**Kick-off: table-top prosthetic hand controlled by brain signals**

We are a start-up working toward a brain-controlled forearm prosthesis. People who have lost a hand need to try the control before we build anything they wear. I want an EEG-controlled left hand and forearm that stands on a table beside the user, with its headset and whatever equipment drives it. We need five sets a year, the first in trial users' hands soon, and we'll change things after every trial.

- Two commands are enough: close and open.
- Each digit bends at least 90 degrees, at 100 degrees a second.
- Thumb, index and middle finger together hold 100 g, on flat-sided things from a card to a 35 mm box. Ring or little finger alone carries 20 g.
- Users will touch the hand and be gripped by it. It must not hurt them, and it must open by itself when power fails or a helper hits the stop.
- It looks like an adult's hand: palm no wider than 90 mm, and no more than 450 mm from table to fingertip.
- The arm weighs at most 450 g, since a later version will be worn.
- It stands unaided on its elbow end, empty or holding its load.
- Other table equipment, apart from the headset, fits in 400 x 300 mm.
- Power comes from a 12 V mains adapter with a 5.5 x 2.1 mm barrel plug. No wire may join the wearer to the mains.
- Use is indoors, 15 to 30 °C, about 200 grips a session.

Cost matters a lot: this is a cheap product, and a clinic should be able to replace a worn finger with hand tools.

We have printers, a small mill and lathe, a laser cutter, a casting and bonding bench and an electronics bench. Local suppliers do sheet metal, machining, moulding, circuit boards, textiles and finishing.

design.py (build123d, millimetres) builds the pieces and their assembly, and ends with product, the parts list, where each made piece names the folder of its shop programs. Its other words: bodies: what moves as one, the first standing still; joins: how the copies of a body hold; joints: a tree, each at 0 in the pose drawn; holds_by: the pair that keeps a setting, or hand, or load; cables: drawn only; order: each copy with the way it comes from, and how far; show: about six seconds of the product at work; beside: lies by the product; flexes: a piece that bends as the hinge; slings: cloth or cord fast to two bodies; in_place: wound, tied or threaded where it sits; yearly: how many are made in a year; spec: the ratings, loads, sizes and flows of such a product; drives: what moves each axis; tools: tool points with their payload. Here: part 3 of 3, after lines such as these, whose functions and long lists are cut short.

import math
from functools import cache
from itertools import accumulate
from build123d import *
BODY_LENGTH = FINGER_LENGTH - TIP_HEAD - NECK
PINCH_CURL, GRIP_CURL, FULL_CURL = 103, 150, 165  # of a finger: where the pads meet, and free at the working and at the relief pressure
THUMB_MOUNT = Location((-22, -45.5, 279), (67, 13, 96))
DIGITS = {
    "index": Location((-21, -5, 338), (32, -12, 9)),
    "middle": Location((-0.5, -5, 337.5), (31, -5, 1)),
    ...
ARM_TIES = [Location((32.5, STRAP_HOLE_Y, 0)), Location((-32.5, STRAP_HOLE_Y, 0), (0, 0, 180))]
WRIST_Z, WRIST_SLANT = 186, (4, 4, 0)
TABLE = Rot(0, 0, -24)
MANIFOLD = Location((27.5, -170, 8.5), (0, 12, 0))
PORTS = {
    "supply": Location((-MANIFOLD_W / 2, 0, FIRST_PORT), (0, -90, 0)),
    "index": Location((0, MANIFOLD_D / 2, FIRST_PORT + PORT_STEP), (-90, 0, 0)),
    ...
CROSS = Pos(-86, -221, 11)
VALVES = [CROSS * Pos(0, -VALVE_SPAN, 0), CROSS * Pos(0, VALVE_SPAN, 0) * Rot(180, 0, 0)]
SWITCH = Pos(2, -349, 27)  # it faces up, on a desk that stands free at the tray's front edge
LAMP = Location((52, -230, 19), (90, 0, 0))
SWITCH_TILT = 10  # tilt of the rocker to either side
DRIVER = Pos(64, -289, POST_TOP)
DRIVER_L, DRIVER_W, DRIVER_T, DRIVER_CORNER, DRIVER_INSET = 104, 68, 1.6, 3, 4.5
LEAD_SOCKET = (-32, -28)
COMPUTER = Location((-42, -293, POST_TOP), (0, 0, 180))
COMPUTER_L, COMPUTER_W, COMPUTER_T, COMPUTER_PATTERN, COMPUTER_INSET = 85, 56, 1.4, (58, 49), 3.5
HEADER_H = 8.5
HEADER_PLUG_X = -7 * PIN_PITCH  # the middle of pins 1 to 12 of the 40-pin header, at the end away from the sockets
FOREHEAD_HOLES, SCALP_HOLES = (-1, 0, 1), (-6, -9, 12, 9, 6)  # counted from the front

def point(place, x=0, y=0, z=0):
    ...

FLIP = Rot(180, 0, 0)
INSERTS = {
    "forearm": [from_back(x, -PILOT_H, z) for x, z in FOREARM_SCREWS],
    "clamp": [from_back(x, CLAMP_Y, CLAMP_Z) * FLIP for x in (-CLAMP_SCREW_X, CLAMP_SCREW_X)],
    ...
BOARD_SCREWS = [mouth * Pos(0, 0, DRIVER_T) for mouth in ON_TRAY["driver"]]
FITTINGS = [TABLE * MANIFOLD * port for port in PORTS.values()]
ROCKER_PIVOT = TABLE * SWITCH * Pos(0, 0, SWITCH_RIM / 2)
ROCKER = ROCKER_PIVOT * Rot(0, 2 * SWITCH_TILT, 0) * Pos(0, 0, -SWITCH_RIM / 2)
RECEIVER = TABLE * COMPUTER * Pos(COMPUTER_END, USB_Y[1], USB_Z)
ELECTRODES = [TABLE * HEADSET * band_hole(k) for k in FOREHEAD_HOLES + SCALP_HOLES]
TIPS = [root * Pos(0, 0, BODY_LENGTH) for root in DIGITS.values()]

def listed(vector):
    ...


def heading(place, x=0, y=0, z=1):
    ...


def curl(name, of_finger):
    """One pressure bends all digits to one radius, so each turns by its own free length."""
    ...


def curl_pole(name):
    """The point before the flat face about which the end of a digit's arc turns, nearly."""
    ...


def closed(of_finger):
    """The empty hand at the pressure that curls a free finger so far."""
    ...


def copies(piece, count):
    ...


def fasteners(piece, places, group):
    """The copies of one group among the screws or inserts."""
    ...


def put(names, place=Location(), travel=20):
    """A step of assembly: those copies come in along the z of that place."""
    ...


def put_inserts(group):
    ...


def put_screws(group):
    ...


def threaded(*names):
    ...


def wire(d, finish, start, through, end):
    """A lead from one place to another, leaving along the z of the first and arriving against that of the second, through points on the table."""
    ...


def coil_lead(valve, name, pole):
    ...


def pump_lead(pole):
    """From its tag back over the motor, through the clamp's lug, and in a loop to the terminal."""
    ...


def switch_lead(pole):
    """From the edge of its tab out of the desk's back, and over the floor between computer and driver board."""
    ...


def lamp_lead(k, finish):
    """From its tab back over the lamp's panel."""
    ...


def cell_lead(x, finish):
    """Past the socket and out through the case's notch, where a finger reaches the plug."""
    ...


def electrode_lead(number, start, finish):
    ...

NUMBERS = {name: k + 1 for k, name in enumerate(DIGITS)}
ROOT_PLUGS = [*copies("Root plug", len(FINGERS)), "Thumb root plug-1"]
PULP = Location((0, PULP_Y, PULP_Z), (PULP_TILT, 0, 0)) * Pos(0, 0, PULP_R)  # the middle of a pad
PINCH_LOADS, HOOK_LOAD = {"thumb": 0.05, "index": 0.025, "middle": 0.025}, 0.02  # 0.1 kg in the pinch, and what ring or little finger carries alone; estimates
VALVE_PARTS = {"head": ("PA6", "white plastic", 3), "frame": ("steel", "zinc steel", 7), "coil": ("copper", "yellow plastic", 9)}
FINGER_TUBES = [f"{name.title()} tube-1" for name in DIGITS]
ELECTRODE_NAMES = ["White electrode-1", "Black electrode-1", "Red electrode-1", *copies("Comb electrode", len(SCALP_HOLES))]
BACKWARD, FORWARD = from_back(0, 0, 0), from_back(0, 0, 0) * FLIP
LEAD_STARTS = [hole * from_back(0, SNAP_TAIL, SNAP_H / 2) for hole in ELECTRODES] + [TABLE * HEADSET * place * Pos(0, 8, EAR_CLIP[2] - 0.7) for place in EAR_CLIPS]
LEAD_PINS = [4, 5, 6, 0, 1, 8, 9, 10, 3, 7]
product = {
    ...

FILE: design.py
    "joins": [
        *[join for name, k in NUMBERS.items() for join in (
            [ROOT_PLUGS[k - 1], f"Air nipple-{k}", "overmould"],
            *[[f"{piece}-{k}", plug, "glue"] for piece, plug in (("Root collar", ROOT_PLUGS[k - 1]), ("Finger", ROOT_PLUGS[k - 1]), ("Finger", f"Fingertip plug-{k}"))],  # silicone adhesive
            *[[f"{piece}-{k}", f"{end}-{k}", how] for piece, how in (("Limiting strip", "glue"), ("Thread winding", "tie")) for end in ("Root collar", "Fingertip plug")],
            [FINGER_TUBES[k - 1], f"Air nipple-{k}", "press"],
            [FINGER_TUBES[k - 1], f"Push-in fitting-{list(PORTS).index(name) + 1}", "press"],
        )],
        ["Thumb boss-1", "Palm-1", "glue"],
        *[[tie, held, "tie"] for tie in copies("Arm tie", len(ARM_TIES)) for held in ("Forearm front-1", "Base plate-1")],
        *[[dowel, "Wrist ring-1", "glue"] for dowel in copies("Dowel", 2)],
        *[[insert, holder, "press"] for group, holder in (("forearm", "Forearm front-1"), ("clamp", "Forearm back-1"), ("cover", "Palm-1"), ("wrist", "Palm-1"), ("tray", "Tray-1"), ("case", "EEG case-1"))
          for insert in fasteners("Insert", INSERTS, group)],
        *[[insert, "Tray-1", "press"] for insert in copies("Small insert", 4)],
        *[[tube, end, "press"] for tube, *ends in (
            ("Pressure hose-1", "Pump head-1", "Tee-1"), ("Inlet hose-1", "Tee-1", "Inlet valve frame-1"), ("Riser hose-1", "Tee-1", "Relief valve-1"),
            ("Suction hose-1", "Pump head-1", "Tee-2"), ("Exhaust hose-1", "Tee-2", "Exhaust valve frame-1"), ("Filter hose-1", "Tee-2", "Filter bowl-1"),
            ("Link tube-1", "Inlet valve head-1", "Cross-1"), ("Link tube-2", "Exhaust valve head-1", "Cross-1"),
            ("Supply tube-1", "Cross-1", "Push-in fitting-1"), ("Sensor tube-1", "Cross-1", "Pressure sensor-1")) for end in ends],
        ["Filter bowl-1", "Tray-1", "glue"],
        ["Pilot lamp-1", "Tray-1", "snap"],
        ["Stop switch-1", "Tray-1", "snap"],
        ["Pressure sensor-1", "Driver board-1", "solder"],
        *[[f"Computer {parts}-1", "Computer-1", "solder"] for parts in ("chips", "sockets")],
        *[[f"Fitting collar-{k + 1}", f"Push-in fitting-{k + 1}", "press"] for k in range(len(PORTS))],  # captive, and slides to free the tube
        ["Radio receiver-1", "Computer sockets-1", "press"],  # plugged in against the socket's spring fingers
        ["Pump pad-1", "Pump clamp-1", "glue"],
        ["Cell pad-1", "Cell cover-1", "glue"],
        *[[pad, "Valve clamp-1", "glue"] for pad in copies("Valve pad", 2)],
        *[[name, "Headband-1", "snap"] for name in ELECTRODE_NAMES],
    ],
    "joints": [
        *[{"name": f"{name} root give", "type": "hinge", "on": "arm", "moves": f"{name} root", "at": listed(DIGITS[name].position),
           "axis": heading(DIGITS[name], 1, 0, 0), "range": [-2, 2], "flexes": ROOT_PLUGS[k - 1]} for name, k in NUMBERS.items()],
        *[{"name": name, "type": "hinge", "on": f"{name} root", "moves": f"{name} tip", "at": listed(curl_pole(name)),
           "axis": heading(DIGITS[name], 1, 0, 0), "range": [0, curl(name, FULL_CURL)], "flexes": f"Finger-{k}"} for name, k in NUMBERS.items()],
        {"name": "stop switch", "type": "hinge", "on": "arm", "moves": "rocker", "at": listed(ROCKER_PIVOT.position), "axis": heading(ROCKER, 0, -1, 0),
         "range": [0, 2 * SWITCH_TILT], "holds_by": ["Stop switch-1", "Stop switch rocker-1"]},
    ],
    # Glass tape and thread are fast to root collar and tip plug. They fold with their finger, and the taut tape keeps the tip from moving away
    "slings": [[f"{piece}-{k}", "arm", f"{name} tip"] for name, k in NUMBERS.items() for piece in ("Limiting strip", "Thread winding")],
    # Each finger is its own actuator. Air gives 64 N mm a bar about the strip; the rubber takes 55 N mm at 60 degrees, 75 at 90, 83 at 103, 108 at 150 and 115 at 165.
    # So 1.3 bar brings the pads together. A finger that meets nothing stops by itself, 23 mm clear of the palm:
    # at 150 degrees under the working 1.7 bar, and at 165 under the relief valve's 1.8 bar.
    # Rated and peak are what those two pressures leave at 90 degrees, where the pads stand parallel, 12 mm apart.
    # The pinch is 1.4 N on a pen, 1.8 N on 25 mm and 2.3 N on 40 mm; with a friction of 0.8 it holds 0.1 kg more than twice over.
    "drives": [{"joint": name, "by": [f"Finger-{k}", f"Fingertip plug-{k}"], "rated": 0.033, "peak": 0.039, "speed": 100} for name, k in NUMBERS.items()],
    "tools": [{"on": f"Fingertip plug-{k}", "at": listed(point(TIPS[k - 1] * PULP)), "payload_kg": PINCH_LOADS.get(name, HOOK_LOAD)} for name, k in NUMBERS.items()],
    # Air: to close, the pump runs, the inlet valve opens and the exhaust valve shuts, until the sensor reads the pressure asked for.
    #   To hold, the pump stops and the inlet valve drops shut. To open, and with no power, the exhaust valve drops open: the fingers
    #   vent through the rear tee and the filter, and their rubber straightens them. A puff of the inlet valve then unloads the pump.
    # 12 V, 8 A from a double-insulated mains adapter at the driver board's 8 A socket J1, through its 4 A slow fuse and 8 A reverse diode.
    #   With the computer at full load the unit takes 3.1 A, and 6.9 A while the pump runs up.
    # 12 V switched, 1.6 A (5.4 A as the pump starts): terminal J2, two leads to the stop switch, which cuts pump and valves, and two to the pilot lamp.
    #   Pump 1.2 A: Q1, terminal J3, behind a 1.6 A slow fuse of its own, which the 5 A of a stalled pump blows within 10 s.
    #   Inlet valve 0.2 A: Q2, terminal J4. Exhaust valve 0.2 A: Q3, terminal J5. Two green leads each.
    #   A coil that has pulled in is pulsed at half duty, and then gives off 0.6 W.
    # 5 V, 3 A from converter U1: controller U2, pressure sensor U3 on the board, and the computer by a flat six-way lead from J6,
    #   which also brings its commands to close and to open. Its 2 x 6 plug is flush with the end of the computer's header:
    #   J6.1 and 2 (5 V) go to pins 2 and 4, J6.3 and 4 (ground) to 6 and 9, J6.5 (close) to 11, J6.6 (open) to 12.
    # 3.7 V, 0.1 A from the EEG cell, which is unplugged for charging: acquisition board, eight electrodes and two ear clips.
    #   It sends by radio, so no wire joins the wearer to the mains.
    "cables": [
        *[pump_lead(pole) for pole in range(2)],
        *[coil_lead(valve, name, pole) for valve, name in zip(VALVES, ("inlet", "exhaust")) for pole in range(2)],
        *[switch_lead(pole) for pole in range(2)],
        lamp_lead(0, "black rubber"),
        lamp_lead(1, "red rubber"),
        wire(1.5, "grey rubber", TABLE * DRIVER * Pos(*LEAD_SOCKET, DRIVER_T + 6), [(26, -317, 28), (12, -317, 29.5), (-4, -317, 29.5), (-18, -317, 28)], TABLE * COMPUTER * Pos(HEADER_PLUG_X, COMPUTER_PATTERN[1] / 2, COMPUTER_T + HEADER_H)),
        *[electrode_lead(pin, start, "white rubber" if k < len(FOREHEAD_HOLES) else "black rubber") for k, (pin, start) in enumerate(zip(LEAD_PINS, LEAD_STARTS))],
        cell_lead(-1, "black rubber"),
        cell_lead(1, "red rubber"),
    ],
    "order": [
        {"put": ["Tray-1"]},
        put_inserts("tray"),
        put(copies("Small insert", 4), travel=8),
        {"group": "manifold", "steps": [{"put": ["Manifold-1"]}, *[put([f"Push-in fitting-{k + 1}", f"Fitting collar-{k + 1}"], port, 8) for k, port in enumerate(FITTINGS)]]},
        put("@manifold", TABLE * MANIFOLD),
        put_screws("manifold"),
        put(["Pilot lamp-1", "Pilot lamp lens-1"], TABLE * LAMP, 24),
        put(["Stop switch-1", "Stop switch rocker-1"], TABLE * SWITCH, 24),
        put("Relief valve-1"),
        put(["Filter bowl-1", "Filter foam-1", "Filter lid-1"]),
        put(["Pump head-1", "Pump motor-1"], travel=50),
        {"group": "pump clamp", "steps": [{"put": ["Pump clamp-1"]}, put("Pump pad-1", FLIP)]},
        put("@pump clamp", travel=30),
        put_screws("pump"),
        {"group": "valves", "steps": [
            {"put": ["Cross-1"]},
            *[step for k, valve, turn in ((1, "Inlet", 90), (2, "Exhaust", -90)) for step in (
                put(f"Link tube-{k}", TABLE * Rot(turn, 0, 0), 10), put([f"{valve} valve {part}-1" for part in VALVE_PARTS], TABLE * Rot(turn, 0, 0), 10))]]},
        put("@valves"),
        {"group": "valve clamp", "steps": [{"put": ["Valve clamp-1"]}, put(copies("Valve pad", 2), FLIP)]},
        put("@valve clamp"),
        put_screws("valves"),
        {"group": "driver", "steps": [{"put": ["Driver board-1"]}, put("Pressure sensor-1")]},
        put("@driver"),
        put(copies("Board screw", len(BOARD_SCREWS))),
        put_screws("sensor"),
        put(["Computer-1", "Computer chips-1", "Computer sockets-1"]),
        put(copies("Small screw", 4)),
        put("Radio receiver-1", RECEIVER * Rot(0, 90, 0)),
        *threaded("Filter hose-1"),
        put("Riser hose-1"),
        put("Tee-2"),
        put("Tee-1"),
        *threaded("Suction hose-1", "Pressure hose-1", "Exhaust hose-1", "Inlet hose-1", "Supply tube-1", "Sensor tube-1"),
        *[{"group": name, "steps": [
            {"put": [f"Air nipple-{k}"]},
            put(ROOT_PLUGS[k - 1], DIGITS[name]),  # cast round the nipple
            put(f"Root collar-{k}", DIGITS[name]),
            put(f"Finger-{k}", DIGITS[name]),
            put(f"Fingertip plug-{k}", TIPS[k - 1], 8),
            put(f"Limiting strip-{k}", DIGITS[name] * Rot(90, 0, 0), 15),
            {"put": [f"Thread winding-{k}"], "in_place": "wound"}]} for name, k in NUMBERS.items()],
        {"group": "wrist", "steps": [{"put": ["Wrist ring-1"]}, put(copies("Dowel", 2), travel=8)]},
        {"group": "hand", "steps": [
            {"put": ["Palm-1"]},
            put_inserts("wrist"),
            put_inserts("cover"),
            put("Thumb boss-1", THUMB_MOUNT),
            put("@wrist", FLIP),
            put_screws("wrist"),
            *[step for name, k in NUMBERS.items() for step in (put(f"@{name}", DIGITS[name], 26), put(f"Circlip-{k}", DIGITS[name] * FLIP, 11))]]},
        {"group": "back", "steps": [{"put": ["Forearm back-1"]}, put_inserts("clamp")]},
        put("@back", travel=40),
        put("@hand", FORWARD, 30),
        *threaded(*FINGER_TUBES),
        put("Tube clamp-1", FORWARD),
        put_screws("clamp"),
        put("Back cover-1", BACKWARD),
        put_screws("cover"),
        {"group": "front", "steps": [{"put": ["Forearm front-1"]}, put_inserts("forearm")]},
        put("@front", Rot(WRIST_SLANT[0], 0, 0) * FORWARD, 30),
        put_screws("forearm"),
        put("Base plate-1", FLIP),
        *threaded(*copies("Arm tie", len(ARM_TIES))),
        {"group": "cell cover", "steps": [{"put": ["Cell cover-1"]}, put("Cell pad-1", FLIP)]},
        {"group": "acquisition", "steps": [{"put": ["EEG case-1"]}, put_inserts("case"), put("EEG cell-1"), put("@cell cover"), put("EEG board-1"), put_screws("case")]},
        put("@acquisition"),
        {"group": "headset", "steps": [{"put": ["Headband-1"]}, *[put(name, hole, 10) for name, hole in zip(ELECTRODE_NAMES, ELECTRODES)]]},
        put("@headset", travel=30),
        put(copies("Ear clip", 2)),
    ],
    "show": [
        {"move": closed(PINCH_CURL), "seconds": 1.3},
        {"move": closed(GRIP_CURL), "seconds": 0.7},
        {"light": True, "seconds": 0.7},
        {"move": closed(0), "seconds": 1.6},
        {"move": closed(PINCH_CURL), "seconds": 1.2},
        {"move": closed(0), "seconds": 1.2},
    ],
    "beside": ["EEG case-1", "Headband-1", *copies("Ear clip", 2)],
    "spec": {
        "grams": 1350,
        "volts": 12,
        "watts": 35,
        "flows": [{"of": "air", "bar": 1.8, "in": listed(point(TABLE * CROSS)), "out": listed(point(DIGITS[name], z=BODY_LENGTH / 2)), "bore": 2} for name in DIGITS],
    },
}
